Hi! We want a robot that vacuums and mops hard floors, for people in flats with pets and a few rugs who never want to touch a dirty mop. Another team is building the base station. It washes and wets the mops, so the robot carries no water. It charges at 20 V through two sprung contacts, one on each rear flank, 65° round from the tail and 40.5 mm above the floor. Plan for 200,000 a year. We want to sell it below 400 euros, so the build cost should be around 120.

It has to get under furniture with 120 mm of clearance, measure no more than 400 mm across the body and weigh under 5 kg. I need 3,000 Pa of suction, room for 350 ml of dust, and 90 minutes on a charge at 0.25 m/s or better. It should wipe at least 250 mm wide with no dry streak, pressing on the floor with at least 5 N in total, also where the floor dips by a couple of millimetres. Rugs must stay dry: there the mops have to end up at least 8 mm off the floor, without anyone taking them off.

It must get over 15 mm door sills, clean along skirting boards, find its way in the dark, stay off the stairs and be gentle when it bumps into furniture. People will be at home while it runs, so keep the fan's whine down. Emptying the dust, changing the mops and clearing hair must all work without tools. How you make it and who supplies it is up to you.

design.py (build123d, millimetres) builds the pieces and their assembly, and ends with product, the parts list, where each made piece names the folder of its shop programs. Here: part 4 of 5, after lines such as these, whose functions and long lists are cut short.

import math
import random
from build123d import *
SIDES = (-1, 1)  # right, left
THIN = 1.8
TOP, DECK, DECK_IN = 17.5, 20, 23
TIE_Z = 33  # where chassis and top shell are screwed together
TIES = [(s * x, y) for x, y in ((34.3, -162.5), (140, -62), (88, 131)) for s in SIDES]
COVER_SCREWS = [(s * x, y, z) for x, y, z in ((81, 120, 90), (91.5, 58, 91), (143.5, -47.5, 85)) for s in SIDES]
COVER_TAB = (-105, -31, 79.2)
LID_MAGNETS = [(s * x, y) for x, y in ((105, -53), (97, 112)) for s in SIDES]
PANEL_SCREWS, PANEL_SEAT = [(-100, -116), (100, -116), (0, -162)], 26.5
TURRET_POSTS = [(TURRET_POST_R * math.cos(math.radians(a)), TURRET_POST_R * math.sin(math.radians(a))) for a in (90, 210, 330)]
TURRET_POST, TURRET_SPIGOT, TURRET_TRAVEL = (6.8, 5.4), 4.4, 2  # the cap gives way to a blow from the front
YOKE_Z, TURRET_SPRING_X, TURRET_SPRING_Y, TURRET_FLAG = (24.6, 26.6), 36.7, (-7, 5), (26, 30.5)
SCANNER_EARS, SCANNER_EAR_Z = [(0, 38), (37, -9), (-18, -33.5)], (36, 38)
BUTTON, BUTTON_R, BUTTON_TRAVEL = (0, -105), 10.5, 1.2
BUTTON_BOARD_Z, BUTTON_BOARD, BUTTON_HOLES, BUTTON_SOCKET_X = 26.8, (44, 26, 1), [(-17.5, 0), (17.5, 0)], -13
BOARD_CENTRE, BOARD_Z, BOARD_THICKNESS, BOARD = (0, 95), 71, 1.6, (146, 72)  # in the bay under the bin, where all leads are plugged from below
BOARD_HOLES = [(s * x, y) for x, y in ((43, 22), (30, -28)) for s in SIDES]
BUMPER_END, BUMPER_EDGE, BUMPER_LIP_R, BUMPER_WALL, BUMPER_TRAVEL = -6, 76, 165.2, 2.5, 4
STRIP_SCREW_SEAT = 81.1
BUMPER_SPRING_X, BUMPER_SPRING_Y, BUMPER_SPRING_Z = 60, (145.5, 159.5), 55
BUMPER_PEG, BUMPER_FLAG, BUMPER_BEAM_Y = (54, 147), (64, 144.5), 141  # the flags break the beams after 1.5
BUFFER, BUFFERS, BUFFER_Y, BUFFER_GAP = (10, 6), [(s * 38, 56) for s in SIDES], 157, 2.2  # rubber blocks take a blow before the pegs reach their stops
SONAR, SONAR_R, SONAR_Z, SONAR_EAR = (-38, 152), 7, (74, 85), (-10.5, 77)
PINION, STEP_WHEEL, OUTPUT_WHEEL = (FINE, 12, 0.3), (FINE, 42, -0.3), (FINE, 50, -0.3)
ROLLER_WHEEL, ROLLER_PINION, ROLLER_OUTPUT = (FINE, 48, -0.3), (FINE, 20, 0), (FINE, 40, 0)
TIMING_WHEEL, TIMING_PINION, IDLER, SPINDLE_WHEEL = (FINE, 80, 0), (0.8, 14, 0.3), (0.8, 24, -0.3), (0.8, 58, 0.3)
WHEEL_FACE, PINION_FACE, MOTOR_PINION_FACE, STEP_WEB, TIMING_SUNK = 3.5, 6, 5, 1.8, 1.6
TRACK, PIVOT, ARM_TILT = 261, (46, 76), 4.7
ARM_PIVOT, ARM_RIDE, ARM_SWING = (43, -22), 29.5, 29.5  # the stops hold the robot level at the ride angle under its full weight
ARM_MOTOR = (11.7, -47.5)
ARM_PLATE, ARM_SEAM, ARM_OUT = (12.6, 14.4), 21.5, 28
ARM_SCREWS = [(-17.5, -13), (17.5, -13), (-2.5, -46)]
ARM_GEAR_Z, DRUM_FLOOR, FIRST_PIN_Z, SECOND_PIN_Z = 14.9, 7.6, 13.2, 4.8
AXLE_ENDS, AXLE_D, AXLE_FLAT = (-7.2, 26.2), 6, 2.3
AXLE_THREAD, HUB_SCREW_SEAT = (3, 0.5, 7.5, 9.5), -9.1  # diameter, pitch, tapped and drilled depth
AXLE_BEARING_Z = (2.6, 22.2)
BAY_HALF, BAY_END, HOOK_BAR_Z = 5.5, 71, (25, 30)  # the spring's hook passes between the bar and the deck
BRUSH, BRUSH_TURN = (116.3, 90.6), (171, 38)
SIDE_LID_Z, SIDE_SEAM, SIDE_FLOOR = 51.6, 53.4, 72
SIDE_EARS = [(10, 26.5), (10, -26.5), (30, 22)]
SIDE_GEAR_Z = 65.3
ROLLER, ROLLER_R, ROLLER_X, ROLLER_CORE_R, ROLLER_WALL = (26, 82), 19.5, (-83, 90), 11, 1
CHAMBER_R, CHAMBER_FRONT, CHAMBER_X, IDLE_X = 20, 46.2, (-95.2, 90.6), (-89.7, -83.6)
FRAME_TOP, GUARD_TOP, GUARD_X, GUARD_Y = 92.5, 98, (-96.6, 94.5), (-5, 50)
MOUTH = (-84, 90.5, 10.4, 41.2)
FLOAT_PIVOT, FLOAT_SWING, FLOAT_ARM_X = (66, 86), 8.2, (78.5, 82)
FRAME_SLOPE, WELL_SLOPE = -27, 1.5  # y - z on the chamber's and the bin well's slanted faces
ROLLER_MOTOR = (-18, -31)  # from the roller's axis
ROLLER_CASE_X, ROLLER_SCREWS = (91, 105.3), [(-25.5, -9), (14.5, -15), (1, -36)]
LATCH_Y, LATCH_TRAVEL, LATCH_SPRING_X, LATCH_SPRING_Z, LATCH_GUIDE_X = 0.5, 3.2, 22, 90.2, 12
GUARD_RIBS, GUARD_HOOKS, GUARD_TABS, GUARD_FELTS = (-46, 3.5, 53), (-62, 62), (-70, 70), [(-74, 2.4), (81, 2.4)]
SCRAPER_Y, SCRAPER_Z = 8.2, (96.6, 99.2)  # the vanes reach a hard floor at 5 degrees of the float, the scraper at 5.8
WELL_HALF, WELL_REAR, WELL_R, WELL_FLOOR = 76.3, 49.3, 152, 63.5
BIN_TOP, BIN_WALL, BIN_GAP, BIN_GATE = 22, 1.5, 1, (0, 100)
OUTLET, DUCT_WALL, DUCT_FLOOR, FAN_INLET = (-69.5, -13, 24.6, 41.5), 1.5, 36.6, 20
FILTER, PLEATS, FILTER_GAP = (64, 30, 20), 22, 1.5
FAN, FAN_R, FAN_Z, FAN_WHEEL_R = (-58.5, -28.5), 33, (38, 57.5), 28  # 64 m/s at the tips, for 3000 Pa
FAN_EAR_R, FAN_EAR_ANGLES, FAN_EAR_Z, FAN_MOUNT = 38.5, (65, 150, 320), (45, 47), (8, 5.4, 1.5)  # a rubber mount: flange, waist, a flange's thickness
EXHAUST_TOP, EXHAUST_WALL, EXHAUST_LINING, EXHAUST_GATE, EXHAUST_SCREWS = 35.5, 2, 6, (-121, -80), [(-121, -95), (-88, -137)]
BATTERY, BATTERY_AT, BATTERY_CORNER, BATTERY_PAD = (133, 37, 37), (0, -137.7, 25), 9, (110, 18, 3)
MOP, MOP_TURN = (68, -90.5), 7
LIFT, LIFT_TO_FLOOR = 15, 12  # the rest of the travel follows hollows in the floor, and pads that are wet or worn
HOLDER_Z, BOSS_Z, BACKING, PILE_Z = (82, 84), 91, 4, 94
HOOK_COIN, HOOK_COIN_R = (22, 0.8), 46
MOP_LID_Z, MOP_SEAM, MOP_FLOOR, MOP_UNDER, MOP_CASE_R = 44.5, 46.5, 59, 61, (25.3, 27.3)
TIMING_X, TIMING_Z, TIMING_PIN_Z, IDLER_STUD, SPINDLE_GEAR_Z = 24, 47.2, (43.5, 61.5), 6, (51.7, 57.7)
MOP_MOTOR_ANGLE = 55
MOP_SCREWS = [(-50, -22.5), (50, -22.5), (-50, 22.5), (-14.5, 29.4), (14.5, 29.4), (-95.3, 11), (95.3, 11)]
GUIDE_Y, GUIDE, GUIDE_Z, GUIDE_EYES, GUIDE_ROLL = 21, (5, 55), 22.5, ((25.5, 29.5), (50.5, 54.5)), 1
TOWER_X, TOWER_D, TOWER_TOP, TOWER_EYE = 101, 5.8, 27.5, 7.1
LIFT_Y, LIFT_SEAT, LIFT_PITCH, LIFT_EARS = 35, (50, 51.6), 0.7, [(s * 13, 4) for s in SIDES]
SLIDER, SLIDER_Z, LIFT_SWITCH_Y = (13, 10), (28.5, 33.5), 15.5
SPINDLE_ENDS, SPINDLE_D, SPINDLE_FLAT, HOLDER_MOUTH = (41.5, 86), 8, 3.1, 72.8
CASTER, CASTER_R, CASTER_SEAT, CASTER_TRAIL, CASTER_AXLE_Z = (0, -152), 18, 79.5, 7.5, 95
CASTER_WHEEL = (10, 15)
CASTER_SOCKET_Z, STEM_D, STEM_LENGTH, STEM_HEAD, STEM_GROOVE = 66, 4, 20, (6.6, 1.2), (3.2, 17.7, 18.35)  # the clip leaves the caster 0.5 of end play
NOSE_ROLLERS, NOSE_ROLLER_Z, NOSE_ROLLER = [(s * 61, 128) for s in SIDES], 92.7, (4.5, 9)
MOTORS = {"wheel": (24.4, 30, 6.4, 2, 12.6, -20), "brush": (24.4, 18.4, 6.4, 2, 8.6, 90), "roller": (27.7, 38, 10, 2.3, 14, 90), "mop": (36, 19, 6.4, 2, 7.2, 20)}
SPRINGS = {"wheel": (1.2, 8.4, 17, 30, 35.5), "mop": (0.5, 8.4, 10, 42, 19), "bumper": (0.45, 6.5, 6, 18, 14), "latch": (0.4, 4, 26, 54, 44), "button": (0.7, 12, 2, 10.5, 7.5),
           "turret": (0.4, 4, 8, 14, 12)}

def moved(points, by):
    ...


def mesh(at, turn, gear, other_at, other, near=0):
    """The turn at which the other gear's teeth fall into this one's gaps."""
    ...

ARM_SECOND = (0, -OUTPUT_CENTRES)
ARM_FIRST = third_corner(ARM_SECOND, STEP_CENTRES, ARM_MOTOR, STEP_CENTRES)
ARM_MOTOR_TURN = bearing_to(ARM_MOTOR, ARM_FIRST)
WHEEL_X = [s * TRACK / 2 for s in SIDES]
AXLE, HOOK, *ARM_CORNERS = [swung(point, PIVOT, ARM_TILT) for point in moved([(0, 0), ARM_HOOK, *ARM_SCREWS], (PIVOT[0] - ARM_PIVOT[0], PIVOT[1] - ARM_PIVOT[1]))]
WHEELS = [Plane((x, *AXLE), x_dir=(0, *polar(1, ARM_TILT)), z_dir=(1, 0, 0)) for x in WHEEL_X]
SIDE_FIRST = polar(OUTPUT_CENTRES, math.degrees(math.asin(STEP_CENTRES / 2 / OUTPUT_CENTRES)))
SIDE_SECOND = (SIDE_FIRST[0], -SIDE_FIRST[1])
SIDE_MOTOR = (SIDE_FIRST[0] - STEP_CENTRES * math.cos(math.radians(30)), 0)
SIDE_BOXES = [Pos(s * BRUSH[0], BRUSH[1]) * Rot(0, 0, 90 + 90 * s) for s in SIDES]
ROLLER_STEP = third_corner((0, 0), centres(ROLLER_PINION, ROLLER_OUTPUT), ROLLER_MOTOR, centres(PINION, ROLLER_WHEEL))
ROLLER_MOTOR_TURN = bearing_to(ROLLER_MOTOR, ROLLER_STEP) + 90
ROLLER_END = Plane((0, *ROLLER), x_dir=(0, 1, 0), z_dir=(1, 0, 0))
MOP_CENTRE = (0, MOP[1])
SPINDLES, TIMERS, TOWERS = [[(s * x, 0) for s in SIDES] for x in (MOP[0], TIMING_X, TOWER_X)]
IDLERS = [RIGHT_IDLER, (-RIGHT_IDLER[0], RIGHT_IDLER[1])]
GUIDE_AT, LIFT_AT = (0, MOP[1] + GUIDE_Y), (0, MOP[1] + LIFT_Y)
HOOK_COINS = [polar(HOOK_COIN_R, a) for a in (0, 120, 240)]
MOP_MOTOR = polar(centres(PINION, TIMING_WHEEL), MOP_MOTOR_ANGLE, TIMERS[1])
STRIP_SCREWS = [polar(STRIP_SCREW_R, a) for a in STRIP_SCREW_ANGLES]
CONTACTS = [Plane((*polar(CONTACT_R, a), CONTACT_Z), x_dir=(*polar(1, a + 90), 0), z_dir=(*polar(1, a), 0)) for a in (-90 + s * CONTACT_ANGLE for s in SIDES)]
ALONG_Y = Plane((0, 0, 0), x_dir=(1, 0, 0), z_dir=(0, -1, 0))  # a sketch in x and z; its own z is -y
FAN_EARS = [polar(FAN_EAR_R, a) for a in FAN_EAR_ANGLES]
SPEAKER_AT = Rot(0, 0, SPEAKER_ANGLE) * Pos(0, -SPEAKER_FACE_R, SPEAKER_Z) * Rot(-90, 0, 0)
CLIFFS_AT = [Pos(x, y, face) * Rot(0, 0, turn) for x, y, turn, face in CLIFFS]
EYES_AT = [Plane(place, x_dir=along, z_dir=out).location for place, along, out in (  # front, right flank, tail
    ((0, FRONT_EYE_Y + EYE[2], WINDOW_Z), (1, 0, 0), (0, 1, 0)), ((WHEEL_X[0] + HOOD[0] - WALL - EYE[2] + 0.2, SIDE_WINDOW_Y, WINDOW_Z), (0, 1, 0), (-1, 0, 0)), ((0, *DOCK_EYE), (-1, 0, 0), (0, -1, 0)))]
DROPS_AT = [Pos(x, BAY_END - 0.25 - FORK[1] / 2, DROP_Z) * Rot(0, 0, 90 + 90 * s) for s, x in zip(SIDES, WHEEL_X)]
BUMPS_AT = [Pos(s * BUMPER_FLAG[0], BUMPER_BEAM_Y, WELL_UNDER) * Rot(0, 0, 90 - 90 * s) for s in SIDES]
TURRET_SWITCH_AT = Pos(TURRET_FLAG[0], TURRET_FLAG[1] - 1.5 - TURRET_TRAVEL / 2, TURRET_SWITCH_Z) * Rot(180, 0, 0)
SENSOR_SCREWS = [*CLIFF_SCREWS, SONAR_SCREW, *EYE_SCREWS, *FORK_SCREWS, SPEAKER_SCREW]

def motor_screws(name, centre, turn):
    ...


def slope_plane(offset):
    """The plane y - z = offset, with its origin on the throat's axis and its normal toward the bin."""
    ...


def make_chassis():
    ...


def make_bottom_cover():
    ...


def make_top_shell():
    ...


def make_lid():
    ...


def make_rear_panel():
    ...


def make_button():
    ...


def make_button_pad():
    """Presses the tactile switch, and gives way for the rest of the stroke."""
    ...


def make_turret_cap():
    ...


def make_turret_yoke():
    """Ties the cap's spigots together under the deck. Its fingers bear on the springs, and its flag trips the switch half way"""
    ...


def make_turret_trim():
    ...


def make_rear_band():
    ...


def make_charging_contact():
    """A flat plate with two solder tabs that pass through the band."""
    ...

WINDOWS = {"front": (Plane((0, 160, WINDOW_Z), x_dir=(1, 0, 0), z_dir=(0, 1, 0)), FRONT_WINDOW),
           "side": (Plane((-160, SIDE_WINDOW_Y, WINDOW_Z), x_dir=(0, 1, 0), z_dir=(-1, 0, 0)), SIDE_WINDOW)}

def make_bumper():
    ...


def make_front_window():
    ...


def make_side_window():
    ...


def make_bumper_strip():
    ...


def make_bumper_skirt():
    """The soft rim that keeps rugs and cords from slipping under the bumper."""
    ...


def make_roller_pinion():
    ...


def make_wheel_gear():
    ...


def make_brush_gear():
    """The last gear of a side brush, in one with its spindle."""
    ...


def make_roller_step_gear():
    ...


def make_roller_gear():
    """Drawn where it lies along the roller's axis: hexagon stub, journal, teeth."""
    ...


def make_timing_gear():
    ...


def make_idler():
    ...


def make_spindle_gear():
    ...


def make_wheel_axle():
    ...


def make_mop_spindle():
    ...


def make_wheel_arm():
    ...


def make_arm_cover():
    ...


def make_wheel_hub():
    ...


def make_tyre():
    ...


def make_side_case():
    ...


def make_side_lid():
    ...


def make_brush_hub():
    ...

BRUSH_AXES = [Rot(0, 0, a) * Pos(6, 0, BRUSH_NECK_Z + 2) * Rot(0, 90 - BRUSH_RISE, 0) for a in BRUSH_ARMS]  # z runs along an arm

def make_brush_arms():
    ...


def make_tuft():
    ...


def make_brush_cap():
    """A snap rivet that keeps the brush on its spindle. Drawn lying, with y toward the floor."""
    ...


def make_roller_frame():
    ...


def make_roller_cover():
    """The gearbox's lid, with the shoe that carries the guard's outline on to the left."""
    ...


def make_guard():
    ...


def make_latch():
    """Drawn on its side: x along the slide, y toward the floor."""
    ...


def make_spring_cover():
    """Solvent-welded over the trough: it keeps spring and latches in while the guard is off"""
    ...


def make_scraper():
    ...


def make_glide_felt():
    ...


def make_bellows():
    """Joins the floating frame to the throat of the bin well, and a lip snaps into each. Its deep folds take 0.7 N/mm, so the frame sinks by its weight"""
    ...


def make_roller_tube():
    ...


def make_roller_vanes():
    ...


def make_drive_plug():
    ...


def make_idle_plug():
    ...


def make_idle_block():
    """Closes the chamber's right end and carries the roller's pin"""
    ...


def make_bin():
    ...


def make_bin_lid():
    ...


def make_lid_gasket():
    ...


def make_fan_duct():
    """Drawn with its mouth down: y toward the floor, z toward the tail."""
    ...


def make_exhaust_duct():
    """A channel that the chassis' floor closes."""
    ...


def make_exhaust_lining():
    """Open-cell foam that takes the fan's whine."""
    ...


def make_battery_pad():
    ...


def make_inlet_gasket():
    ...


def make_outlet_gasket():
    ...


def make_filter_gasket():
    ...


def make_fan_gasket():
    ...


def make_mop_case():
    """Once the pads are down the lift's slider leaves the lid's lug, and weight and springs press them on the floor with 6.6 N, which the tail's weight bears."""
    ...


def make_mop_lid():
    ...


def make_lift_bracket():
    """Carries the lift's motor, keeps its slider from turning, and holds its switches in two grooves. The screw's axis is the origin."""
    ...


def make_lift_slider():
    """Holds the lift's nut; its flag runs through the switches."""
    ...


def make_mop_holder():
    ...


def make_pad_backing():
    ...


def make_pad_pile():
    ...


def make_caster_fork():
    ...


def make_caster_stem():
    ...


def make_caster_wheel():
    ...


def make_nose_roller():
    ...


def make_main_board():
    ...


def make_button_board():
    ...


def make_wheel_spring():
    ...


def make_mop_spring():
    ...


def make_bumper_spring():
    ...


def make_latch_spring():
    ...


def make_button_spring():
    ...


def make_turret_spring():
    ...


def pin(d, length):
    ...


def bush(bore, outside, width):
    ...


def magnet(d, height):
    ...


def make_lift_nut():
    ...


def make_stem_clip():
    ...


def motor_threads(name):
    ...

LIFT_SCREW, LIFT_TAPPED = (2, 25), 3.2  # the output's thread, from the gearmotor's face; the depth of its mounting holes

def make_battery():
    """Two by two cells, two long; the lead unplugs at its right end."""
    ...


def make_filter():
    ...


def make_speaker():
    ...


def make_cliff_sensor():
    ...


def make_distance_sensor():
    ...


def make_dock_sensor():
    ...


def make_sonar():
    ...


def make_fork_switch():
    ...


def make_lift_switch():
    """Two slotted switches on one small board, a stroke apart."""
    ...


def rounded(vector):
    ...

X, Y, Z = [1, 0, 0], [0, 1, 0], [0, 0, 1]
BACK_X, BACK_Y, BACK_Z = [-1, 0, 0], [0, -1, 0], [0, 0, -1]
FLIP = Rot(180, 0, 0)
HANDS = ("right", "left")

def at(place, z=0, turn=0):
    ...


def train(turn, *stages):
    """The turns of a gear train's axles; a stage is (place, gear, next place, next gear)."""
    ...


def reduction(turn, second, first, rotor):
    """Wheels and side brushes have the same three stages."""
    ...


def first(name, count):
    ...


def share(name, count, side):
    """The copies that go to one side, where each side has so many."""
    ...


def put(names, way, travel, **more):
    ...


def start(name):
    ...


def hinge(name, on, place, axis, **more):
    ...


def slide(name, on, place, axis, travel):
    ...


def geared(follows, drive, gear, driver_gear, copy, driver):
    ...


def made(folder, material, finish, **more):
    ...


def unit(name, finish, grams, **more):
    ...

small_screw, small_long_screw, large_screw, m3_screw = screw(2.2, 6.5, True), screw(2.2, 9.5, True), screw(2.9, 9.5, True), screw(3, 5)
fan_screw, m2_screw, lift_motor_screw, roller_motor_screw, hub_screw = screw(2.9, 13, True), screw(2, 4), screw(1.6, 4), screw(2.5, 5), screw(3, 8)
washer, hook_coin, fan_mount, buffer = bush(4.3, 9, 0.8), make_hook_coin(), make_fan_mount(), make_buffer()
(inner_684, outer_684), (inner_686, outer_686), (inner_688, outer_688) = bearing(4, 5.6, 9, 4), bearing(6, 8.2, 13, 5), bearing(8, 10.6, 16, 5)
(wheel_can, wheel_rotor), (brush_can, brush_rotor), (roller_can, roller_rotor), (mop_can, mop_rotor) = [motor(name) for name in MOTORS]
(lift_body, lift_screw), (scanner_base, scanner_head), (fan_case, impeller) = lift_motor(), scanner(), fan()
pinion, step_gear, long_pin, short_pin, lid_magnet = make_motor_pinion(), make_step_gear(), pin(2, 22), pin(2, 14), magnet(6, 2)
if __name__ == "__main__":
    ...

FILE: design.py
    arm, arm_cover, wheel_gear, axle, hub, tyre = make_wheel_arm(), make_arm_cover(), make_wheel_gear(), make_wheel_axle(), make_wheel_hub(), make_tyre()
    side_case, side_lid, brush_gear, brush_hub, brush_arms, tuft, brush_cap = make_side_case(), make_side_lid(), make_brush_gear(), make_brush_hub(), make_brush_arms(), make_tuft(), make_brush_cap()
    timing_gear, idler, spindle_gear, spindle, holder, backing, pile = make_timing_gear(), make_idler(), make_spindle_gear(), make_mop_spindle(), make_mop_holder(), make_pad_backing(), make_pad_pile()
    contact, latch, felt, nose_roller, cliff_sensor, distance_sensor, fork_switch = make_charging_contact(), make_latch(), make_glide_felt(), make_nose_roller(), make_cliff_sensor(), make_distance_sensor(), make_fork_switch()
    wheel_spring, mop_spring, bumper_spring, turret_spring = make_wheel_spring(), make_mop_spring(), make_bumper_spring(), make_turret_spring()
    pivot_pin, timing_pin, nose_pin, seal, mop_magnet = pin(4, 28), pin(5, 18), pin(2, 20), bush(8, 16.2, 4), magnet(6, 3)

    wheels, roller, mop = [plane.location for plane in WHEELS], ROLLER_END.location, Pos(*MOP_CENTRE)
    brushes = [at((s * BRUSH[0], BRUSH[1]), 0, turn) for s, turn in zip(SIDES, BRUSH_TURN)]

    _, second_turn, first_turn, rotor_turn = reduction(0, ARM_SECOND, ARM_FIRST, ARM_MOTOR)
    side_turns = [reduction(turn - 90 - 90 * s, SIDE_SECOND, SIDE_FIRST, SIDE_MOTOR) for s, turn in zip(SIDES, BRUSH_TURN)]
    _, step_turn, roller_rotor_turn = train(0, ((0, 0), ROLLER_OUTPUT, ROLLER_STEP, ROLLER_PINION), (ROLLER_STEP, ROLLER_WHEEL, ROLLER_MOTOR, PINION))
    _, right_idler, right_timer, left_timer, left_idler = train(
        MOP_TURN, (SPINDLES[0], SPINDLE_WHEEL, IDLERS[0], IDLER), (IDLERS[0], IDLER, TIMERS[0], TIMING_PINION), (TIMERS[0], TIMING_WHEEL, TIMERS[1], TIMING_WHEEL),
        (TIMERS[1], TIMING_PINION, IDLERS[1], IDLER))
    mop_rotor_turn = mesh(TIMERS[1], left_timer, TIMING_WHEEL, MOP_MOTOR, PINION)
    mops = [mop * at(SPINDLES[0], 0, MOP_TURN), mop * at(SPINDLES[1], 0, mesh(IDLERS[1], left_idler, IDLER, SPINDLES[1], SPINDLE_WHEEL, near=-MOP_TURN))]
    wheel_motor, brush_motor = at(ARM_MOTOR, ARM_PLATE[0], ARM_MOTOR_TURN), at(SIDE_MOTOR, SIDE_LID_Z, -90)
    roller_motor, mop_motor = roller * at(ROLLER_MOTOR, ROLLER_CASE_X[0], ROLLER_MOTOR_TURN), mop * at(MOP_MOTOR, MOP_LID_Z, MOP_MOTOR_ANGLE - 90)
    rotors = {"wheel": [w * at(ARM_MOTOR, ARM_PLATE[0], rotor_turn) for w in wheels],
              "brush": [box * at(SIDE_MOTOR, SIDE_LID_Z, turns[3]) for box, turns in zip(SIDE_BOXES, side_turns)],
              "roller": [roller * at(ROLLER_MOTOR, ROLLER_CASE_X[0], roller_rotor_turn)],
              "mop": [mop * at(MOP_MOTOR, MOP_LID_Z, mop_rotor_turn)]}
    lift = at(LIFT_AT, LIFT_SEAT[1]) * FLIP
    bellows = Plane(slope_plane(FRAME_SLOPE + THIN * math.sqrt(2)).origin, x_dir=(0, 1, -1), z_dir=(0, -1, -1)).location
    across = Rot(0, 90, 0)  # lays a piece's z along x
    caster_axle = Pos(0, CASTER[1] + CASTER_TRAIL, CASTER_AXLE_Z)
    stem_z = CASTER_AXLE_Z - CASTER_WHEEL[0] - 1.8
    bin_rear = WELL_REAR + BIN_GAP
    hook_z, turret_spring_z = HOOK_BAR_Z[1] + SPRINGS["wheel"][4], DECK + 2.2

    assembly = Compound(children=[
        Location() * make_chassis(),  # Chassis-1
        Location() * make_bottom_cover(),  # Bottom cover-1
        Location() * make_top_shell(),  # Top shell-1
        Location() * make_lid(),  # Lid-1
        Location() * make_rear_panel(),  # Rear panel-1
        Location() * make_turret_cap(),  # Turret cap-1
        Location() * make_turret_trim(),  # Turret trim-1
        Location() * make_rear_band(),  # Rear band-1
        *[plane.location * Rot(0, 0, 90 + 90 * s) * contact for s, plane in zip(SIDES, CONTACTS)],  # Charging contact
        *[at(place, TIE_Z + 2) * large_screw for place in TIES],  # Tie screw
        *[Pos(*place) * large_screw for place in (*COVER_SCREWS, COVER_TAB)],  # Cover screw
        *[at(place, PANEL_SEAT + 2) * small_screw for place in PANEL_SCREWS],  # Panel screw
        *[at(place, z) * lid_magnet for z in (DECK, DECK + 2.2) for place in LID_MAGNETS],  # Lid magnet
        Location() * make_turret_yoke(),  # Turret yoke-1
        *[at(place, YOKE_Z[1]) * small_long_screw for place in TURRET_POSTS],  # Yoke screw
        *[Pos(s * TURRET_SPRING_X, TURRET_SPRING_Y[1], turret_spring_z) * ALONG_Y.location * turret_spring for s in SIDES],  # Turret spring

        Pos(*BUTTON) * make_button(),  # Button-1
        at(BUTTON, TOP + THIN) * make_button_pad(),  # Button pad-1
        at(BUTTON, TOP + THIN) * make_button_spring(),  # Button spring-1
        at(BUTTON, BUTTON_BOARD_Z + BUTTON_BOARD[2]) * FLIP * make_button_board(),  # Button board-1
        *[at(place, BUTTON_BOARD_Z + BUTTON_BOARD[2]) * small_screw for place in moved(BUTTON_HOLES, BUTTON)],  # Button screw
        at(BOARD_CENTRE, BOARD_Z) * make_main_board(),  # Main board-1
        *[at(place, BOARD_Z + BOARD_THICKNESS) * small_screw for place in moved(BOARD_HOLES, BOARD_CENTRE)],  # Board screw
        SPEAKER_AT * make_speaker(),  # Speaker-1
        Location() * scanner_base,  # Scanner base-1
        Location() * scanner_head,  # Scanner head-1
        *[at(place, SCANNER_EAR_Z[0]) * FLIP * small_screw for place in SCANNER_EARS],  # Scanner screw
        Location() * make_battery(),  # Battery-1
        at(BATTERY_AT, BATTERY_AT[2] - BATTERY_PAD[2]) * make_battery_pad(),  # Battery pad-1
        *[place * cliff_sensor for place in CLIFFS_AT],  # Cliff sensor
        Pos(*SONAR) * make_sonar(),  # Carpet sensor-1
        *[place * distance_sensor for place in EYES_AT[:2]],  # Distance sensor
        EYES_AT[2] * make_dock_sensor(),  # Dock sensor-1
        *[place * fork_switch for place in DROPS_AT],  # Drop switch
        *[place * fork_switch for place in BUMPS_AT],  # Bumper switch
        TURRET_SWITCH_AT * fork_switch,  # Turret switch-1
        *[place * small_screw for place in SENSOR_SCREWS],  # Sensor screw

        Location() * make_bumper(),  # Bumper-1
        WINDOWS["front"][0].location * make_front_window(),  # Front window-1
        WINDOWS["side"][0].location * make_side_window(),  # Side window-1
        Location() * make_bumper_strip(),  # Bumper strip-1
        Location() * make_bumper_skirt(),  # Bumper skirt-1
        *[at(place, STRIP_SCREW_SEAT) * small_screw for place in STRIP_SCREWS],  # Strip screw
        *[Pos(s * BUMPER_SPRING_X, BUMPER_SPRING_Y[1], BUMPER_SPRING_Z) * ALONG_Y.location * bumper_spring for s in SIDES],  # Bumper spring
        *[Pos(x, BUFFER_Y + BUFFER[1], z) * ALONG_Y.location * buffer for x, z in BUFFERS],  # Buffer

        *[w * arm for w in wheels],  # Wheel arm
        *[w * arm_cover for w in wheels],  # Arm cover
        *[w * at(place, ARM_SEAM + 2.6) * small_long_screw for w in wheels for place in ARM_SCREWS],  # Arm screw
        *[w * at(ARM_PIVOT, -7.8) * pivot_pin for w in wheels],  # Pivot pin
        *[w * wheel_motor * wheel_can for w in wheels],  # Wheel motor
        *[place * wheel_rotor for place in rotors["wheel"]],  # Wheel rotor
        *[w * at(place, ARM_PLATE[1]) * m3_screw for w in wheels for place in motor_screws("wheel", ARM_MOTOR, ARM_MOTOR_TURN)],  # Wheel motor screw
        *[place * Pos(0, 0, MOTORS[name][4] - MOTOR_PINION_FACE) * pinion for name in ("wheel", "brush", "mop") for place in rotors[name]],  # Motor pinion
        *[w * place * step_gear for w in wheels for place in (at(ARM_FIRST, ARM_GEAR_Z, first_turn), at(ARM_SECOND, ARM_GEAR_Z - PINION_FACE, second_turn))],  # Wheel step gear
        *[w * at(ARM_FIRST, FIRST_PIN_Z) * short_pin for w in wheels],  # First pin
        *[w * at(ARM_SECOND, SECOND_PIN_Z) * long_pin for w in wheels],  # Second pin
        *[w * Pos(0, 0, DRUM_FLOOR) * wheel_gear for w in wheels],  # Wheel gear
        *[w * Pos(0, 0, AXLE_ENDS[1]) * FLIP * axle for w in wheels],  # Wheel axle
        *[w * Pos(0, 0, AXLE_BEARING_Z[0]) * inner_686 for w in wheels],  # Hub bearing inner
        *[w * Pos(0, 0, AXLE_BEARING_Z[0]) * outer_686 for w in wheels],  # Hub bearing outer
        *[w * Pos(0, 0, AXLE_BEARING_Z[1]) * inner_684 for w in wheels],  # Axle bearing inner
        *[w * Pos(0, 0, AXLE_BEARING_Z[1]) * outer_684 for w in wheels],  # Axle bearing outer
        *[w * hub for w in wheels],  # Wheel hub
        *[w * tyre for w in wheels],  # Tyre
        *[w * Pos(0, 0, HUB_SCREW_SEAT) * FLIP * hub_screw for w in wheels],  # Hub screw
        *[Pos(x, HOOK[0], HOOK_BAR_Z[1]) * wheel_spring for x in WHEEL_X],  # Wheel spring

        *[box * side_case for box in SIDE_BOXES],  # Side case
        *[box * side_lid for box in SIDE_BOXES],  # Side lid
        *[box * at(ear, SIDE_LID_Z) * FLIP * large_screw for box in SIDE_BOXES for ear in SIDE_EARS],  # Side screw
        *[box * brush_motor * brush_can for box in SIDE_BOXES],  # Brush motor
        *[place * brush_rotor for place in rotors["brush"]],  # Brush rotor
        *[box * at(place, SIDE_SEAM) * m2_screw for box in SIDE_BOXES for place in motor_screws("brush", SIDE_MOTOR, 90)],  # Brush motor screw
        *[box * place * FLIP * step_gear for box, turns in zip(SIDE_BOXES, side_turns) for place in (at(SIDE_FIRST, SIDE_GEAR_Z, turns[2]), at(SIDE_SECOND, SIDE_GEAR_Z + PINION_FACE, turns[1]))],  # Brush step gear
        *[box * at(place, 52.8) * long_pin for box in SIDE_BOXES for place in (SIDE_FIRST, SIDE_SECOND)],  # Brush pin
        *[place * brush_gear for place in brushes],  # Brush gear
        *[place * brush_hub for place in brushes],  # Brush hub
        *[place * brush_arms for place in brushes],  # Brush arms
        *[place * axis * tuft for place in brushes for axis in BRUSH_AXES],  # Tuft
        brushes[0] * ALONG_Y.location * brush_cap,  # Orange cap-1
        brushes[1] * ALONG_Y.location * brush_cap,  # Blue cap-1

        Location() * make_roller_frame(),  # Roller frame-1
        roller * make_roller_cover(),  # Roller cover-1
        *[roller * at(place, ROLLER_CASE_X[1] + 1.2) * small_long_screw for place in ROLLER_SCREWS],  # Roller screw
        roller_motor * roller_can,  # Roller motor-1
        rotors["roller"][0] * roller_rotor,  # Roller rotor-1
        *[roller * at(place, ROLLER_CASE_X[0] + THIN) * roller_motor_screw for place in motor_screws("roller", ROLLER_MOTOR, ROLLER_MOTOR_TURN)],  # Roller motor screw
        rotors["roller"][0] * Pos(0, 0, MOTORS["roller"][4] - MOTOR_PINION_FACE) * make_roller_pinion(),  # Roller pinion-1
        roller * at(ROLLER_STEP, 96.5, step_turn) * make_roller_step_gear(),  # Roller step gear-1
        roller * at(ROLLER_STEP, 93.4) * pin(3, 14),  # Step pin-1
        roller * make_roller_gear(),  # Roller gear-1
        roller * Pos(0, 0, 87.2) * pin(3, 20),  # Roller pin-1
        roller * Pos(0, 0, 91.5) * inner_688,  # Drive bearing inner-1
        roller * Pos(0, 0, 91.5) * outer_688,  # Drive bearing outer-1
        roller * Pos(0, 0, ROLLER_X[0]) * make_roller_tube(),  # Roller tube-1
        roller * Pos(0, 0, ROLLER_X[0]) * make_roller_vanes(),  # Roller vanes-1
        roller * Pos(0, 0, ROLLER_X[1]) * FLIP * make_drive_plug(),  # Drive plug-1
        roller * Pos(0, 0, ROLLER_X[0]) * make_idle_plug(),  # Idle plug-1
        roller * Pos(0, 0, ROLLER_X[0]) * inner_684,  # Idle bearing inner-1
        roller * Pos(0, 0, ROLLER_X[0]) * outer_684,  # Idle bearing outer-1
        roller * Pos(0, 0, IDLE_X[0] + 1) * pin(4, 10),  # Idle pin-1
        roller * make_idle_block(),  # Idle block-1
        Location() * make_guard(),  # Guard-1
        *[Plane((0, LATCH_Y, 0), x_dir=(s, 0, 0), z_dir=(0, -s, 0)).location * latch for s in SIDES],  # Latch
        Pos(-LATCH_SPRING_X, LATCH_Y, LATCH_SPRING_Z) * across * make_latch_spring(),  # Latch spring-1
        Location() * make_spring_cover(),  # Spring cover-1
        Pos((MOUTH[0] + MOUTH[1]) / 2, SCRAPER_Y + 0.5, SCRAPER_Z[0]) * ALONG_Y.location * make_scraper(),  # Scraper-1
        *[at(place, GUARD_TOP - 0.6) * felt for place in GUARD_FELTS],  # Glide felt
        bellows * make_bellows(),  # Bellows-1

        Location() * make_bin(),  # Bin-1
        Location() * make_bin_lid(),  # Bin lid-1
        Pos(0, 0, BIN_TOP) * make_lid_gasket(),  # Lid gasket-1
        Pos((OUTLET[0] + OUTLET[1]) / 2, bin_rear + BIN_WALL + FILTER_GAP + FILTER[1] / 2, BIN_TOP + 2) * make_filter(),  # Filter-1
        Pos(0, bin_rear + BIN_WALL + FILTER_GAP, 0) * ALONG_Y.location * make_filter_gasket(),  # Filter gasket-1
        slope_plane(WELL_SLOPE + BIN_GAP * math.sqrt(2)).location * Pos(0, 0, -1.5) * make_inlet_gasket(),  # Inlet gasket-1
        Pos(0, bin_rear, 0) * ALONG_Y.location * make_outlet_gasket(),  # Outlet gasket-1
        ALONG_Y.location * make_fan_duct(),  # Fan duct-1
        at(FAN, FAN_Z[0] - 2) * make_fan_gasket(),  # Fan gasket-1
        Pos(*FAN) * fan_case,  # Fan case-1
        Pos(*FAN) * impeller,  # Impeller-1
        *[at(ear) * fan_mount for ear in moved(FAN_EARS, FAN)],  # Fan mount
        *[at(ear, FAN_EAR_Z[0] - FAN_MOUNT[2]) * FLIP * fan_screw for ear in moved(FAN_EARS, FAN)],  # Fan screw
        Location() * make_exhaust_duct(),  # Exhaust duct-1
        Pos(0, 0, EXHAUST_TOP + EXHAUST_WALL) * make_exhaust_lining(),  # Exhaust lining-1
        *[at(place, EXHAUST_TOP) * FLIP * small_screw for place in EXHAUST_SCREWS],  # Exhaust screw

        mop * make_mop_case(),  # Mop case-1
        mop * make_mop_lid(),  # Mop lid-1
        *[mop * at(place, MOP_LID_Z) * FLIP * small_screw for place in MOP_SCREWS],  # Mop screw
        mop_motor * mop_can,  # Mop motor-1
        rotors["mop"][0] * mop_rotor,  # Mop rotor-1
        *[mop * at(place, MOP_SEAM) * m3_screw for place in motor_screws("mop", MOP_MOTOR, MOP_MOTOR_ANGLE + 90)],  # Mop motor screw
        *[mop * at(place, TIMING_Z, turn) * timing_gear for place, turn in zip(TIMERS, (right_timer, left_timer))],  # Timing gear
        *[mop * at(place, TIMING_PIN_Z[0]) * timing_pin for place in TIMERS],  # Timing pin
        *[mop * at(place, 0, turn) * idler for place, turn in zip(IDLERS, (right_idler, left_idler))],  # Idler
        *[place * spindle_gear for place in mops],  # Spindle gear
        *[place * Pos(0, 0, SPINDLE_ENDS[0]) * spindle for place in mops],  # Mop spindle
        *[place * Pos(0, 0, SPINDLE_ENDS[0]) * inner_686 for place in mops],  # Lid bearing inner
        *[place * Pos(0, 0, SPINDLE_ENDS[0]) * outer_686 for place in mops],  # Lid bearing outer
        *[place * Pos(0, 0, MOP_FLOOR) * inner_688 for place in mops],  # Spindle bearing inner
        *[place * Pos(0, 0, MOP_FLOOR) * outer_688 for place in mops],  # Spindle bearing outer
        *[place * Pos(0, 0, MOP_FLOOR + 6) * seal for place in mops],  # Spindle seal
        *[place * holder for place in mops],  # Mop holder
        *[place * Pos(0, 0, SPINDLE_ENDS[1]) * mop_magnet for place in mops],  # Holder magnet
        *[place * at(spot, HOLDER_Z[1] - HOOK_COIN[1]) * hook_coin for place in mops for spot in HOOK_COINS],  # Hook coin
        *[place * Pos(0, 0, HOLDER_Z[1]) * backing for place in mops],  # Pad backing
        *[place * Pos(0, 0, HOLDER_Z[1] + BACKING) * pile for place in mops],  # Pad pile
        at(LIFT_AT) * make_lift_bracket(),  # Lift bracket-1
        *[at(place, LIFT_SEAT[0]) * FLIP * small_screw for place in moved(LIFT_EARS, LIFT_AT)],  # Bracket screw
        lift * lift_body,  # Lift motor-1
        lift * lift_screw,  # Lift screw-1
        *[lift * Pos(s * 4.5, 0, LIFT_SEAT[1] - LIFT_SEAT[0]) * lift_motor_screw for s in SIDES],  # Lift motor screw
        at(LIFT_AT) * make_lift_slider(),  # Lift slider-1
        at(LIFT_AT, SLIDER_Z[1]) * FLIP * make_lift_nut(),  # Lift nut-1
        at(LIFT_AT) * make_lift_switch(),  # Lift switch-1
        at(GUIDE_AT, GUIDE_Z) * pin(*GUIDE),  # Guide post-1
        *[mop * at(place, TOWER_TOP) * mop_spring for place in TOWERS],  # Mop spring
        *[mop * at(place, TOWER_TOP) * FLIP * washer for place in TOWERS],  # Spring washer
        *[mop * at(place, TOWER_TOP - 0.8) * FLIP * large_screw for place in TOWERS],  # Spring screw

        Pos(*CASTER) * make_caster_fork(),  # Caster fork-1
        at(CASTER, stem_z) * make_caster_stem(),  # Caster stem-1
        at(CASTER, stem_z - STEM_GROOVE[1] - 0.6) * make_stem_clip(),  # Stem clip-1
        caster_axle * across * make_caster_wheel(),  # Caster wheel-1
        caster_axle * across * Pos(0, 0, -12) * pin(3, 24),  # Caster axle-1
        *[at(place, NOSE_ROLLER_Z) * across * nose_roller for place in NOSE_ROLLERS],  # Nose roller
        *[at(place, NOSE_ROLLER_Z) * across * Pos(0, 0, -10) * nose_pin for place in NOSE_ROLLERS],  # Nose pin
    ])

    WHITE, LIGHT, GREY, DARK, BLACK = "#f4f4f2 plastic", "#e2e4e5 plastic", "#62666c plastic", "#45484c plastic", "black plastic"
    NATURAL, BLUE = "#efeadc plastic", "#1f2fb4 plastic"
    POM, NYLON = "acetal (POM)", "PA6-GF30"
    WHEEL_MOTOR, BRUSH_MOTOR = "brushless motor 2430, 14.4 V 8 W, with its driver and Hall sensors inside the can", "brushed motor 310, 12 V 2 W"
    ROLLER_DRIVE, MOP_DRIVE = "brushed motor 385, 14.4 V 15 W", "brushless motor 36 x 19, 14.4 V 18 W, with driver and Hall sensors"
    LIFT_DRIVE, SCANNER, BLOWER = "geared motor N20, 12 V 1 W, 500 rpm, with threaded M4 shaft", "laser scanner 5 V 2 W, with its motor and bearing", "brushless fan motor with its blower, 14.4 V 30 W, 22000 rpm, 3000 Pa"
    SLOT_SWITCH = unit("slotted optical switch 3.3 V, with ear, lead and plug", BLACK, 1)
    standard = {
        "TAPPING 2.2x6.5": ("Panel screw", "Button screw", "Board screw", "Strip screw", "Mop screw", "Scanner screw", "Sensor screw", "Exhaust screw", "Bracket screw"),
        "TAPPING 2.2x9.5": ("Arm screw", "Roller screw", "Yoke screw"), "TAPPING 2.9x9.5": ("Tie screw", "Cover screw", "Side screw", "Spring screw"), "TAPPING 2.9x13": ("Fan screw",),
        "ISO7089 M4": ("Spring washer",), "ISO4032 M4": ("Lift nut",),
        # The machine screws are bought with a patch of thread lock
        "ISO7045 M3x8": ("Hub screw",), "ISO7045 M3x5": ("Wheel motor screw", "Mop motor screw"), "ISO7045 M2.5x5": ("Roller motor screw",),
        "ISO7045 M2x4": ("Brush motor screw",), "ISO7045 M1.6x4": ("Lift motor screw",),
        "ISO2338 2x14": ("First pin",), "ISO2338 2x22": ("Second pin", "Brush pin"), "ISO2338 3x14": ("Step pin",),
        "ISO2338 3x20": ("Roller pin",), "ISO2338 4x10": ("Idle pin",), "ISO2338 4x28": ("Pivot pin",),
        "ISO2338 5x55": ("Guide post",), "ISO2338 5x18": ("Timing pin",), "DIN6799 3.2": ("Stem clip",),
        "MAGNET 6x2": ("Lid magnet",), "MAGNET 6x3": ("Holder magnet",),
        "BEARING 684": ("Axle bearing inner", "Axle bearing outer", "Idle bearing inner", "Idle bearing outer"),
        "BEARING 686": ("Hub bearing inner", "Hub bearing outer", "Lid bearing inner", "Lid bearing outer"),
        "BEARING 688": ("Drive bearing inner", "Drive bearing outer", "Spindle bearing inner", "Spindle bearing outer")}
    pieces = {
        "Chassis": made("chassis", "PC-ABS", LIGHT),
        "Bottom cover": made("bottom_cover", "PC-ABS", LIGHT),
        "Top shell": made("top_shell", "PC-ABS", WHITE),
        "Lid": made("lid", "PC-ABS", WHITE),
        "Rear panel": made("rear_panel", "PC-ABS", WHITE),
        "Turret cap": made("turret_cap", "PC-ABS", WHITE),
        "Turret trim": made("turret_trim", "ABS", "#c4c6cc plastic"),
        "Rear band": made("rear_band", "PC-ABS", "#d2d3d4 plastic"),
        "Charging contact": made("charging_contact", "brass C260", "nickel"),
        "Turret yoke": made("turret_yoke", POM, NATURAL),
        "Battery pad": made("battery_pad", "foam", "black foam"),
        "Button": made("button", "PC", WHITE),
        "Button pad": made("button_pad", "rubber", "#d8dadc rubber"),
        "Button board": made("button_board", "FR4", "green"),
        "Main board": made("main_board", "FR4", "green"),
        "Bumper": made("bumper", "PC-ABS", WHITE),
        "Front window": made("front_window", "PC", BLACK),
        "Side window": made("side_window", "PC", BLACK),
        "Bumper strip": made("bumper_strip", "PC-ABS", LIGHT),
        "Bumper skirt": made("bumper_skirt", "TPU", "#e6e0ac plastic"),
        "Buffer": made("buffer", "rubber", "black rubber"),
        "Wheel arm": made("wheel_arm", NYLON, DARK),
        "Arm cover": made("arm_cover", NYLON, "#6b7380 plastic"),
        "Motor pinion": made("motor_pinion", POM, NATURAL),
        "Wheel step gear": made("step_gear", POM, NATURAL),
        "Wheel gear": made("wheel_gear", POM, NATURAL),
        "Wheel axle": made("wheel_axle", "stainless steel 303", "stainless steel"),
        "Wheel hub": made("wheel_hub", NYLON, DARK),
        "Tyre": made("tyre", "TPU", "#3e4040 rubber"),
        "Side case": made("side_case", "PA6", DARK),
        "Side lid": made("side_lid", "PA6", DARK),
        "Brush step gear": made("step_gear", POM, NATURAL),
        "Brush gear": made("brush_gear", POM, NATURAL),
        "Brush hub": made("brush_hub", "PC", "#d9d2b8 plastic"),
        "Brush arms": made("brush_arms", "TPU", "#cfc27c plastic"),
        "Orange cap": made("brush_cap", "ABS", "#f7892c plastic"),
        "Blue cap": made("brush_cap", "ABS", "#3a3cc4 plastic"),
        "Roller frame": made("roller_frame", "ABS", DARK),
        "Roller cover": made("roller_cover", "ABS", GREY),
        "Roller pinion": made("roller_pinion", POM, NATURAL),
        "Roller step gear": made("roller_step_gear", POM, NATURAL),
        "Roller gear": made("roller_gear", POM, NATURAL),
        "Roller tube": made("roller_tube", "aluminium 6063-T6", "aluminium"),
        "Roller vanes": made("roller_vanes", "TPE", "#3b2aa6 plastic"),
        "Drive plug": made("drive_plug", "ABS", GREY),
        "Idle plug": made("idle_plug", "ABS", GREY),
        "Idle block": made("idle_block", "ABS", DARK),
        "Guard": made("guard", "ABS", "#75787c plastic"),
        "Latch": made("latch", POM, BLUE),
        "Spring cover": made("spring_cover", "ABS", DARK),
        "Scraper": made("scraper", "rubber", "#55585c rubber"),
        "Glide felt": made("glide_felt", "felt", "#7d705c felt"),
        "Bellows": made("bellows", "rubber EPDM", "#55585c rubber"),
        "Bin": made("bin", "PC", "clear"),
        "Bin lid": made("bin_lid", "ABS", GREY),
        "Lid gasket": made("lid_gasket", "foam", "black foam"),
        "Inlet gasket": made("inlet_gasket", "foam", "black foam"),
        "Outlet gasket": made("outlet_gasket", "foam", "black foam"),
        "Filter gasket": made("filter_gasket", "foam", "black foam"),
        "Fan gasket": made("fan_gasket", "foam", "black foam"),
        "Fan duct": made("fan_duct", "ABS", DARK),
        "Exhaust duct": made("exhaust_duct", "ABS", DARK),
        "Exhaust lining": made("exhaust_lining", "foam", "black foam"),
        "Mop case": made("mop_case", "PBT-GF30", DARK),
        "Mop lid": made("mop_lid", "PBT-GF30", DARK),  # unlike nylon, it doesn't swell over the wet pads
        "Lift bracket": made("lift_bracket", NYLON, DARK),

        "Lift slider": made("lift_slider", POM, BLACK),
        "Idler": made("idler", POM, NATURAL),
        "Timing gear": made("timing_gear", POM, NATURAL),
        "Spindle gear": made("spindle_gear", POM, NATURAL),
        "Mop spindle": made("mop_spindle", "stainless steel 420", "stainless steel"),
        "Mop holder": made("mop_holder", "PC-ABS", "#dcdedd plastic"),
        "Pad backing": made("pad_backing", "felt", "#d8cdb8 felt"),
        "Caster fork": made("caster_fork", "PA6", "#585d64 plastic"),
        "Caster stem": made("caster_stem", "cold-heading steel C10C", "zinc steel"),
        "Caster wheel": made("caster_wheel", "PA6", "#5e5c56 plastic"),
        "Nose roller": made("nose_roller", POM, GREY),
        **{f"{name.capitalize()} spring": made(f"{name}_spring", "spring steel" if name == "wheel" else "stainless steel 304", "steel") for name in SPRINGS},
        **{name: {"bought": size} for size, names in standard.items() for name in names},
        "Wheel motor": unit(WHEEL_MOTOR, "zinc steel", 55, threads=motor_threads("wheel")),
        "Wheel rotor": unit(WHEEL_MOTOR, "steel", 0.5),
        "Brush motor": unit(BRUSH_MOTOR, "zinc steel", 24, threads=motor_threads("brush")),
        "Brush rotor": unit(BRUSH_MOTOR, "steel", 0.4),
        "Roller motor": unit(ROLLER_DRIVE, "zinc steel", 78, threads=motor_threads("roller")),
        "Roller rotor": unit(ROLLER_DRIVE, "steel", 0.5),
        "Mop motor": unit(MOP_DRIVE, "zinc steel", 85, threads=motor_threads("mop")),
        "Mop rotor": unit(MOP_DRIVE, "steel", 0.4),
        "Lift motor": unit(LIFT_DRIVE, "brass", 9, threads=[{"male": False, "d": 1.6, "pitch": 0.35, "from": [s * 4.5, 0, 0], "to": [s * 4.5, 0, -LIFT_TAPPED]} for s in SIDES]),
        "Lift screw": unit(LIFT_DRIVE, "steel", 2, threads=[{"male": True, "d": 4, "pitch": LIFT_PITCH, "from": [0, 0, LIFT_SCREW[0]], "to": [0, 0, LIFT_SCREW[1]]}]),
        # The grooves at one end, which bite into the plastic, aren't drawn
        "Nose pin": unit("grooved pin ISO 8745 2 x 20", "steel", 0.5, material="mild steel S235"),
        "Caster axle": unit("grooved pin ISO 8745 3 x 24", "steel", 1.3, material="mild steel S235"),
        "Scanner base": unit(SCANNER, BLACK, 125),
        "Scanner head": unit(SCANNER, "#1b2150 plastic", 55),
        "Fan case": unit(BLOWER, BLACK, 130),
        "Impeller": unit(BLOWER, DARK, 15),
        "Fan mount": unit("rubber grommet 3.2 x 8 for a 2 mm plate", "black rubber", 0.3, material="rubber EPDM"),
        "Battery": unit("lithium-ion battery pack 4S2P 18650, 14.4 V 5.2 Ah, with protection board, thermistor, fuse and socket", "#26282c plastic", 420),
        "Filter": unit("pleated filter element 64 x 30 x 20", "white paper", 10),
        "Speaker": unit("speaker 20 mm 8 ohm 1 W", BLACK, 4),
        "Cliff sensor": unit("infrared cliff sensor 3.3 V, with ear and socket", "#1c1a1c plastic", 3),
        "Distance sensor": unit("infrared distance sensor 3.3 V, with ear and socket", BLACK, 3),
        "Dock sensor": unit("twin infrared beacon receiver 3.3 V, with ear and socket", BLACK, 3),
        "Carpet sensor": unit("ultrasonic sensor 300 kHz 3.3 V, with ear, lead and plug", "#d8d2c0 plastic", 3),
        "Drop switch": SLOT_SWITCH, "Bumper switch": SLOT_SWITCH, "Turret switch": SLOT_SWITCH,
        "Lift switch": unit("twin slotted optical switch 3.3 V, 15 apart, with lead and plug", BLACK, 2),
        "Spindle seal": unit("lip seal 8 x 16 x 4", "black rubber", 1.5, material="rubber NBR"),
        "Tuft": unit("tuft of nylon bristles 0.2 x 45", "#cfc8c0 plastic", 0.3, material="PA6", flexible=True),
        "Hook coin": unit("self-adhesive hook tape, coin 22", WHITE, 0.2, material="PA6", flexible=True),
        "Pad pile": unit("looped microfibre mop cloth", "#ece5d6 fabric", 20, material="fabric"),
    }

    bodies = {
        "frame": ["Chassis-1"],
        "button": ["Button-1", "Button pad-1"],
        "turret": ["Turret cap-1", "Turret yoke-1", *first("Yoke screw", 3)],
        "scanner": ["Scanner head-1"],
        "fan": ["Impeller-1"],
        "bumper": ["Bumper-1", "Front window-1", "Side window-1", "Bumper strip-1", "Bumper skirt-1", *first("Strip screw", 8)],
        "roller float": ["Roller frame-1", "Roller cover-1", *first("Roller screw", 3), "Roller motor-1", *first("Roller motor screw", 2), "Step pin-1", "Drive bearing outer-1",
                         "Idle bearing inner-1", "Idle pin-1", "Idle block-1", "Spring cover-1", "Guard-1", "Scraper-1", *first("Glide felt", 2)],
        "roller": ["Roller gear-1", "Roller pin-1", "Drive bearing inner-1", "Roller tube-1", "Roller vanes-1", "Drive plug-1", "Idle plug-1", "Idle bearing outer-1"],
        "roller step": ["Roller step gear-1"],
        "roller rotor": ["Roller rotor-1", "Roller pinion-1"],
        "mop lift": ["Mop case-1", "Mop lid-1", *first("Mop screw", 7), "Mop motor-1", *first("Mop motor screw", 2), *first("Timing pin", 2), *first("Lid bearing outer", 2),
                     *first("Spindle bearing outer", 2), *first("Spindle seal", 2), "Lift slider-1", "Lift nut-1"],
        "lift screw": ["Lift screw-1"],
        "mop rotor": ["Mop rotor-1", "Motor pinion-5"],
        "caster": ["Caster fork-1", "Caster stem-1", "Stem clip-1", "Caster axle-1"],
        "caster wheel": ["Caster wheel-1"],
    }
    joints = [
        slide("button", "frame", (*BUTTON, DECK), Z, BUTTON_TRAVEL),
        slide("turret", "frame", (0, 0, DECK), BACK_Y, TURRET_TRAVEL),
        hinge("scanner", "frame", (0, 0, 28), Z),
        hinge("fan", "frame", (*FAN, 50), Z),
        slide("bumper", "frame", (0, BUMPER_PEG[1], 76), BACK_Y, BUMPER_TRAVEL),  # a glancing blow also skews it in its slots
        hinge("roller float", "frame", (0, *FLOAT_PIVOT), BACK_X, range=[0, FLOAT_SWING]),
        hinge("roller", "roller float", (0, *ROLLER), X),
        hinge("roller step", "roller float", (roller * at(ROLLER_STEP, 100)).position, X),
        hinge("roller rotor", "roller float", roller_motor.position, X),
        slide("mop lift", "frame", (*GUIDE_AT, MOP_LID_Z), Z, LIFT),
        hinge("lift screw", "frame", lift.position, Z),
        hinge("mop rotor", "mop lift", mop_motor.position, Z),
        hinge("caster", "frame", (*CASTER, 73), Z),
        hinge("caster wheel", "caster", caster_axle.position, X),
    ]
    couples = [
        geared("roller step", "roller", ROLLER_PINION, ROLLER_OUTPUT, "Roller step gear-1", "Roller gear-1"),
        geared("roller rotor", "roller step", PINION, ROLLER_WHEEL, "Roller pinion-1", "Roller step gear-1"),
        geared("right idler", "right mop", IDLER, SPINDLE_WHEEL, "Idler-1", "Spindle gear-1"),
        geared("right timer", "right idler", TIMING_PINION, IDLER, "Timing gear-1", "Idler-1"),
        geared("left timer", "right timer", TIMING_WHEEL, TIMING_WHEEL, "Timing gear-2", "Timing gear-1"),
        geared("left idler", "left timer", IDLER, TIMING_PINION, "Idler-2", "Timing gear-2"),
        geared("left mop", "left idler", SPINDLE_WHEEL, IDLER, "Spindle gear-2", "Idler-2"),
        geared("mop rotor", "left timer", PINION, TIMING_WHEEL, "Motor pinion-5", "Timing gear-2"),
        {"follows": "lift screw", "drive": "mop lift", "ratio": -360 / LIFT_PITCH, "between": ["Lift screw-1", "Lift nut-1"]},
    ]
    drives = [
        {"joint": "roller", "by": ["Roller motor-1", "Roller rotor-1"], "rated": 0.07, "peak": 0.24, "speed": 7200},
        {"joint": "right mop", "by": ["Mop motor-1", "Mop rotor-1"], "rated": 0.6, "peak": 1, "speed": 1080},
        {"joint": "mop lift", "by": ["Lift motor-1", "Lift screw-1"], "rated": 30, "peak": 80, "speed": 5.8},
        {"joint": "scanner", "by": ["Scanner base-1", "Scanner head-1"], "rated": 0.005, "peak": 0.015, "speed": 1800},
        {"joint": "fan", "by": ["Fan case-1", "Impeller-1"], "rated": 0.01, "peak": 0.03, "speed": 132000},
    ]
    stops = [
        {"joint": "button", "at": 0, "between": ["Button-1", "Rear panel-1"]},
        {"joint": "button", "at": BUTTON_TRAVEL, "between": ["Button-1", "Button board-1"]},
        *[{"joint": "turret", "at": end, "between": ["Turret cap-1", "Top shell-1"]} for end in (0, TURRET_TRAVEL)],
        {"joint": "bumper", "at": 0, "between": ["Bumper strip-1", "Chassis-1"]},
        {"joint": "bumper", "at": BUMPER_TRAVEL, "between": ["Bumper strip-1", "Chassis-1"]},
        {"joint": "roller float", "at": 0, "between": ["Roller frame-1", "Chassis-1"]},
        {"joint": "roller float", "at": FLOAT_SWING, "between": ["Roller frame-1", "Bottom cover-1"]},
        {"joint": "mop lift", "at": 0, "between": ["Mop lid-1", "Top shell-1"]},
        {"joint": "mop lift", "at": LIFT, "between": ["Mop case-1", "Chassis-1"]},
    ]
    springs = [
        {"copy": "Button spring-1", "from": ["button", [*BUTTON, TOP + THIN]], "to": ["frame", [*BUTTON, BUTTON_BOARD_Z]]},
        {"copy": "Latch spring-1", "from": ["right latch", [-LATCH_SPRING_X, LATCH_Y, LATCH_SPRING_Z]], "to": ["left latch", [LATCH_SPRING_X, LATCH_Y, LATCH_SPRING_Z]]},
    ]
    joins = [
        ["Turret trim-1", "Top shell-1", "glue"], ["Button pad-1", "Button-1", "glue"], ["Battery pad-1", "Battery-1", "glue"], ["Exhaust lining-1", "Exhaust duct-1", "glue"],
        *[[copy, "Lid-1", "glue"] for copy in share("Lid magnet", 4, 0)], *[[copy, "Top shell-1", "glue"] for copy in share("Lid magnet", 4, 1)],
        *[[a, b, "magnet"] for a, b in zip(share("Lid magnet", 4, 0), share("Lid magnet", 4, 1))],
        *[[copy, "Chassis-1", "glue"] for copy in first("Buffer", 2)],
        ["Front window-1", "Bumper-1", "glue"], ["Side window-1", "Bumper-1", "glue"], ["Bumper skirt-1", "Bumper strip-1", "glue"],
        ["Roller pinion-1", "Roller rotor-1", "press"], ["Step pin-1", "Roller frame-1", "press"], ["Roller pin-1", "Roller gear-1", "press"],
        ["Drive bearing outer-1", "Roller frame-1", "press"], ["Drive bearing inner-1", "Roller gear-1", "press"],
        ["Roller vanes-1", "Roller tube-1", "overmould"], ["Drive plug-1", "Roller tube-1", "glue"], ["Idle plug-1", "Roller tube-1", "glue"],
        ["Idle bearing outer-1", "Idle plug-1", "press"], ["Idle bearing inner-1", "Idle pin-1", "press"], ["Idle pin-1", "Idle block-1", "press"],
        ["Guard-1", "Roller frame-1", "snap"], ["Scraper-1", "Guard-1", "glue"], ["Bellows-1", "Roller frame-1", "snap"], ["Bellows-1", "Chassis-1", "snap"], ["Spring cover-1", "Roller frame-1", "glue"],
        ["Bin lid-1", "Bin-1", "snap"], ["Lid gasket-1", "Bin lid-1", "glue"],
        ["Filter gasket-1", "Filter-1", "glue"], ["Inlet gasket-1", "Bin-1", "glue"], ["Outlet gasket-1", "Bin-1", "glue"], ["Fan gasket-1", "Fan case-1", "glue"], ["Fan duct-1", "Chassis-1", "glue"],
        ["Motor pinion-5", "Mop rotor-1", "press"], ["Guide post-1", "Chassis-1", "press"], ["Lift nut-1", "Lift slider-1", "press"],
        ["Lift slider-1", "Mop lid-1", "rests"],  # the springs press the lug on it, and it runs on alone once the pads are down
        ["Caster stem-1", "Caster fork-1", "press"], ["Caster axle-1", "Caster fork-1", "press"], ["Stem clip-1", "Caster stem-1", "snap"],
    ]
    modules = []

    for k, (s, hand, x) in enumerate(zip(SIDES, HANDS, WHEEL_X)):
        own = lambda *names: [f"{name}-{k + 1}" for name in names]
        one = lambda name: f"{name}-{k + 1}"
        wheel_first, wheel_second = share("Wheel step gear", 2, k)
        brush_first, brush_second = share("Brush step gear", 2, k)
        brush_pinion, cap = f"Motor pinion-{k + 3}", ("Orange cap-1", "Blue cap-1")[k]
        bodies.update({
            f"{hand} arm": own("Wheel arm", "Arm cover", "Pivot pin", "Wheel motor", "First pin", "Second pin", "Hub bearing outer", "Axle bearing outer") + share("Arm screw", 3, k) + share("Wheel motor screw", 2, k),
            f"{hand} wheel": own("Wheel axle", "Wheel gear", "Wheel hub", "Tyre", "Hub screw", "Hub bearing inner", "Axle bearing inner"),
            f"{hand} wheel second": [wheel_second], f"{hand} wheel first": [wheel_first], f"{hand} wheel rotor": own("Wheel rotor", "Motor pinion"),
            f"{hand} brush": own("Brush gear", "Brush hub", "Brush arms") + share("Tuft", 2, k) + [cap],
            f"{hand} brush second": [brush_second], f"{hand} brush first": [brush_first], f"{hand} brush rotor": [one("Brush rotor"), brush_pinion],
            f"{hand} mop": own("Mop spindle", "Spindle gear", "Lid bearing inner", "Spindle bearing inner", "Mop holder", "Holder magnet", "Pad backing", "Pad pile") + share("Hook coin", 3, k),
            f"{hand} timer": own("Timing gear"), f"{hand} idler": own("Idler"), f"{hand} latch": own("Latch"), f"{hand} nose roller": own("Nose roller")})
        joints += [
            hinge(f"{hand} arm", "frame", (x, *PIVOT), X, range=[0, ARM_SWING]),
            *[hinge(f"{hand} wheel{name}", f"{hand} arm", (wheels[k] * at(place, 12)).position, X) for name, place in (("", (0, 0)), (" second", ARM_SECOND), (" first", ARM_FIRST), (" rotor", ARM_MOTOR))],
            *[hinge(f"{hand} brush{name}", "frame", (SIDE_BOXES[k] * at(place, 64)).position, Z) for name, place in (("", (0, 0)), (" second", SIDE_SECOND), (" first", SIDE_FIRST), (" rotor", SIDE_MOTOR))],
            hinge(f"{hand} mop", "mop lift", (s * MOP[0], MOP[1], MOP_FLOOR), Z),
            hinge(f"{hand} timer", "mop lift", (s * TIMING_X, MOP[1], 55), Z),
            hinge(f"{hand} idler", "mop lift", (mop * at(IDLERS[k], 55)).position, Z),
            slide(f"{hand} latch", "roller float", (s * 32, LATCH_Y, LATCH_SPRING_Z), [-s, 0, 0], LATCH_TRAVEL),
            hinge(f"{hand} nose roller", "frame", (*NOSE_ROLLERS[k], NOSE_ROLLER_Z), X)]
        for axis, output, second, front, motor_pinion in (("wheel", "Wheel gear", wheel_second, wheel_first, one("Motor pinion")), ("brush", "Brush gear", brush_second, brush_first, brush_pinion)):
            couples += [geared(f"{hand} {axis} second", f"{hand} {axis}", PINION, OUTPUT_WHEEL, second, one(output)),
                        geared(f"{hand} {axis} first", f"{hand} {axis} second", PINION, STEP_WHEEL, front, second),
                        geared(f"{hand} {axis} rotor", f"{hand} {axis} first", PINION, STEP_WHEEL, motor_pinion, front)]
        drives += [{"joint": f"{hand} wheel", "by": own("Wheel motor", "Wheel rotor"), "rated": 0.33, "peak": 0.6, "speed": 480},
                   {"joint": f"{hand} brush", "by": own("Brush motor", "Brush rotor"), "rated": 0.03, "peak": 0.15, "speed": 1080}]
        stops += [{"joint": f"{hand} arm", "at": 0, "between": [one("Wheel arm"), "Chassis-1"]},
                  {"joint": f"{hand} arm", "at": ARM_SWING, "between": [one("Wheel arm"), "Chassis-1"]},
                  {"joint": f"{hand} latch", "at": 0, "between": [one("Latch"), "Roller frame-1"]},
                  {"joint": f"{hand} latch", "at": LATCH_TRAVEL, "between": [one("Latch"), "Guard-1"]}]
        springs += [{"copy": one("Wheel spring"), "from": ["frame", [x, HOOK[0], HOOK_BAR_Z[1]]], "to": [f"{hand} arm", [x, HOOK[0], hook_z]]},
                    {"copy": one("Mop spring"), "from": ["frame", [s * TOWER_X, MOP[1], TOWER_TOP]], "to": ["mop lift", [s * TOWER_X, MOP[1], MOP_SEAM]]},
                    {"copy": one("Turret spring"), **{end: [body, [s * TURRET_SPRING_X, y, turret_spring_z]] for end, body, y in zip(("from", "to"), ("frame", "turret"), TURRET_SPRING_Y)}},
                    {"copy": one("Bumper spring"), "from": ["frame", [s * BUMPER_SPRING_X, BUMPER_SPRING_Y[0], BUMPER_SPRING_Z]], "to": ["bumper", [s * BUMPER_SPRING_X, BUMPER_SPRING_Y[1], BUMPER_SPRING_Z]]}]
        joins += [[*own(a, b), "press"] for a, b in (
            ("Pivot pin", "Wheel arm"), ("First pin", "Wheel arm"), ("Second pin", "Wheel arm"), ("Hub bearing outer", "Wheel arm"),
            ("Hub bearing inner", "Wheel axle"), ("Axle bearing inner", "Wheel axle"), ("Wheel gear", "Wheel axle"), ("Motor pinion", "Wheel rotor"),
            ("Spindle gear", "Mop spindle"), ("Lid bearing inner", "Mop spindle"), ("Spindle bearing inner", "Mop spindle"))]
        joins += [[one(name), other, "press"] for name, other in (
            ("Timing pin", "Mop case-1"), ("Spindle bearing outer", "Mop case-1"), ("Spindle seal", "Mop case-1"), ("Nose pin", "Bottom cover-1"), ("Brush rotor", brush_pinion))]
        joins += [[*own("Tyre", "Wheel hub"), "overmould"], [*own("Brush arms", "Brush hub"), "press"], [cap, one("Brush gear"), "snap"], [*own("Pad pile", "Pad backing"), "sew"],
                  *[[copy, one("Mop holder"), "glue"] for copy in share("Hook coin", 3, k)],
                  *[[one("Pad backing"), copy, "glue"] for copy in share("Hook coin", 3, k)],  # hook and loop: the pad peels off
                  [*own("Holder magnet", "Mop holder"), "glue"], [*own("Holder magnet", "Mop spindle"), "magnet"], [one("Glide felt"), "Guard-1", "glue"], [one("Charging contact"), "Rear band-1", "glue"],
                  *[[copy, one("Side case"), "press"] for copy in share("Brush pin", 2, k)], *[[one("Brush arms"), copy, "overmould"] for copy in share("Tuft", 2, k)]]
        modules += [
            {"group": f"{hand} tyre", "steps": [start(one("Wheel hub")), put(one("Tyre"), X, 30)]},
            {"group": f"{hand} wheel module", "steps": [
                start(one("Wheel arm")), put(own("Hub bearing inner", "Hub bearing outer"), X, 30), put(own("Wheel motor", "Wheel rotor"), BACK_X, 45),
                put(share("Wheel motor screw", 2, k), X, 20), put(one("Motor pinion"), X, 15), put(own("First pin", "Second pin", "Pivot pin"), X, 40),
                put(one("Wheel axle"), X, 45), put(one("Wheel gear"), X, 30), put(wheel_second, X, 25), put(wheel_first, X, 20),
                put(own("Axle bearing inner", "Axle bearing outer"), X, 10), put(one("Arm cover"), X, 15), put(share("Arm screw", 3, k), X, 20), put(f"@{hand} tyre", BACK_X, 40), put(one("Hub screw"), BACK_X, 15)]},
            {"group": f"{hand} brush motor", "steps": [
                start(one("Side lid")), put(own("Brush motor", "Brush rotor"), BACK_Z, 25), put(share("Brush motor screw", 2, k), Z, 20), put(brush_pinion, Z, 15)]},
            {"group": f"{hand} brush drive", "steps": [
                start(one("Side case")), put(share("Brush pin", 2, k), BACK_Z, 30), put(one("Brush gear"), BACK_Z, 45), put(brush_second, BACK_Z, 25), put(brush_first, BACK_Z, 20), put(f"@{hand} brush motor", BACK_Z, 20)]},
            {"group": f"{hand} side brush", "steps": [
                start(one("Brush hub")), put(one("Brush arms"), Z, 10),
                *[put(copy, rounded(Plane(brushes[k] * axis).z_dir), 15) for copy, axis in zip(share("Tuft", 2, k), BRUSH_AXES)]]},
            {"group": f"{hand} mop pad", "steps": [start(one("Mop holder")), put(one("Holder magnet"), BACK_Z, 25), put(share("Hook coin", 3, k), Z, 10), put(one("Pad backing"), Z, 15), put(one("Pad pile"), Z, 15)]}]
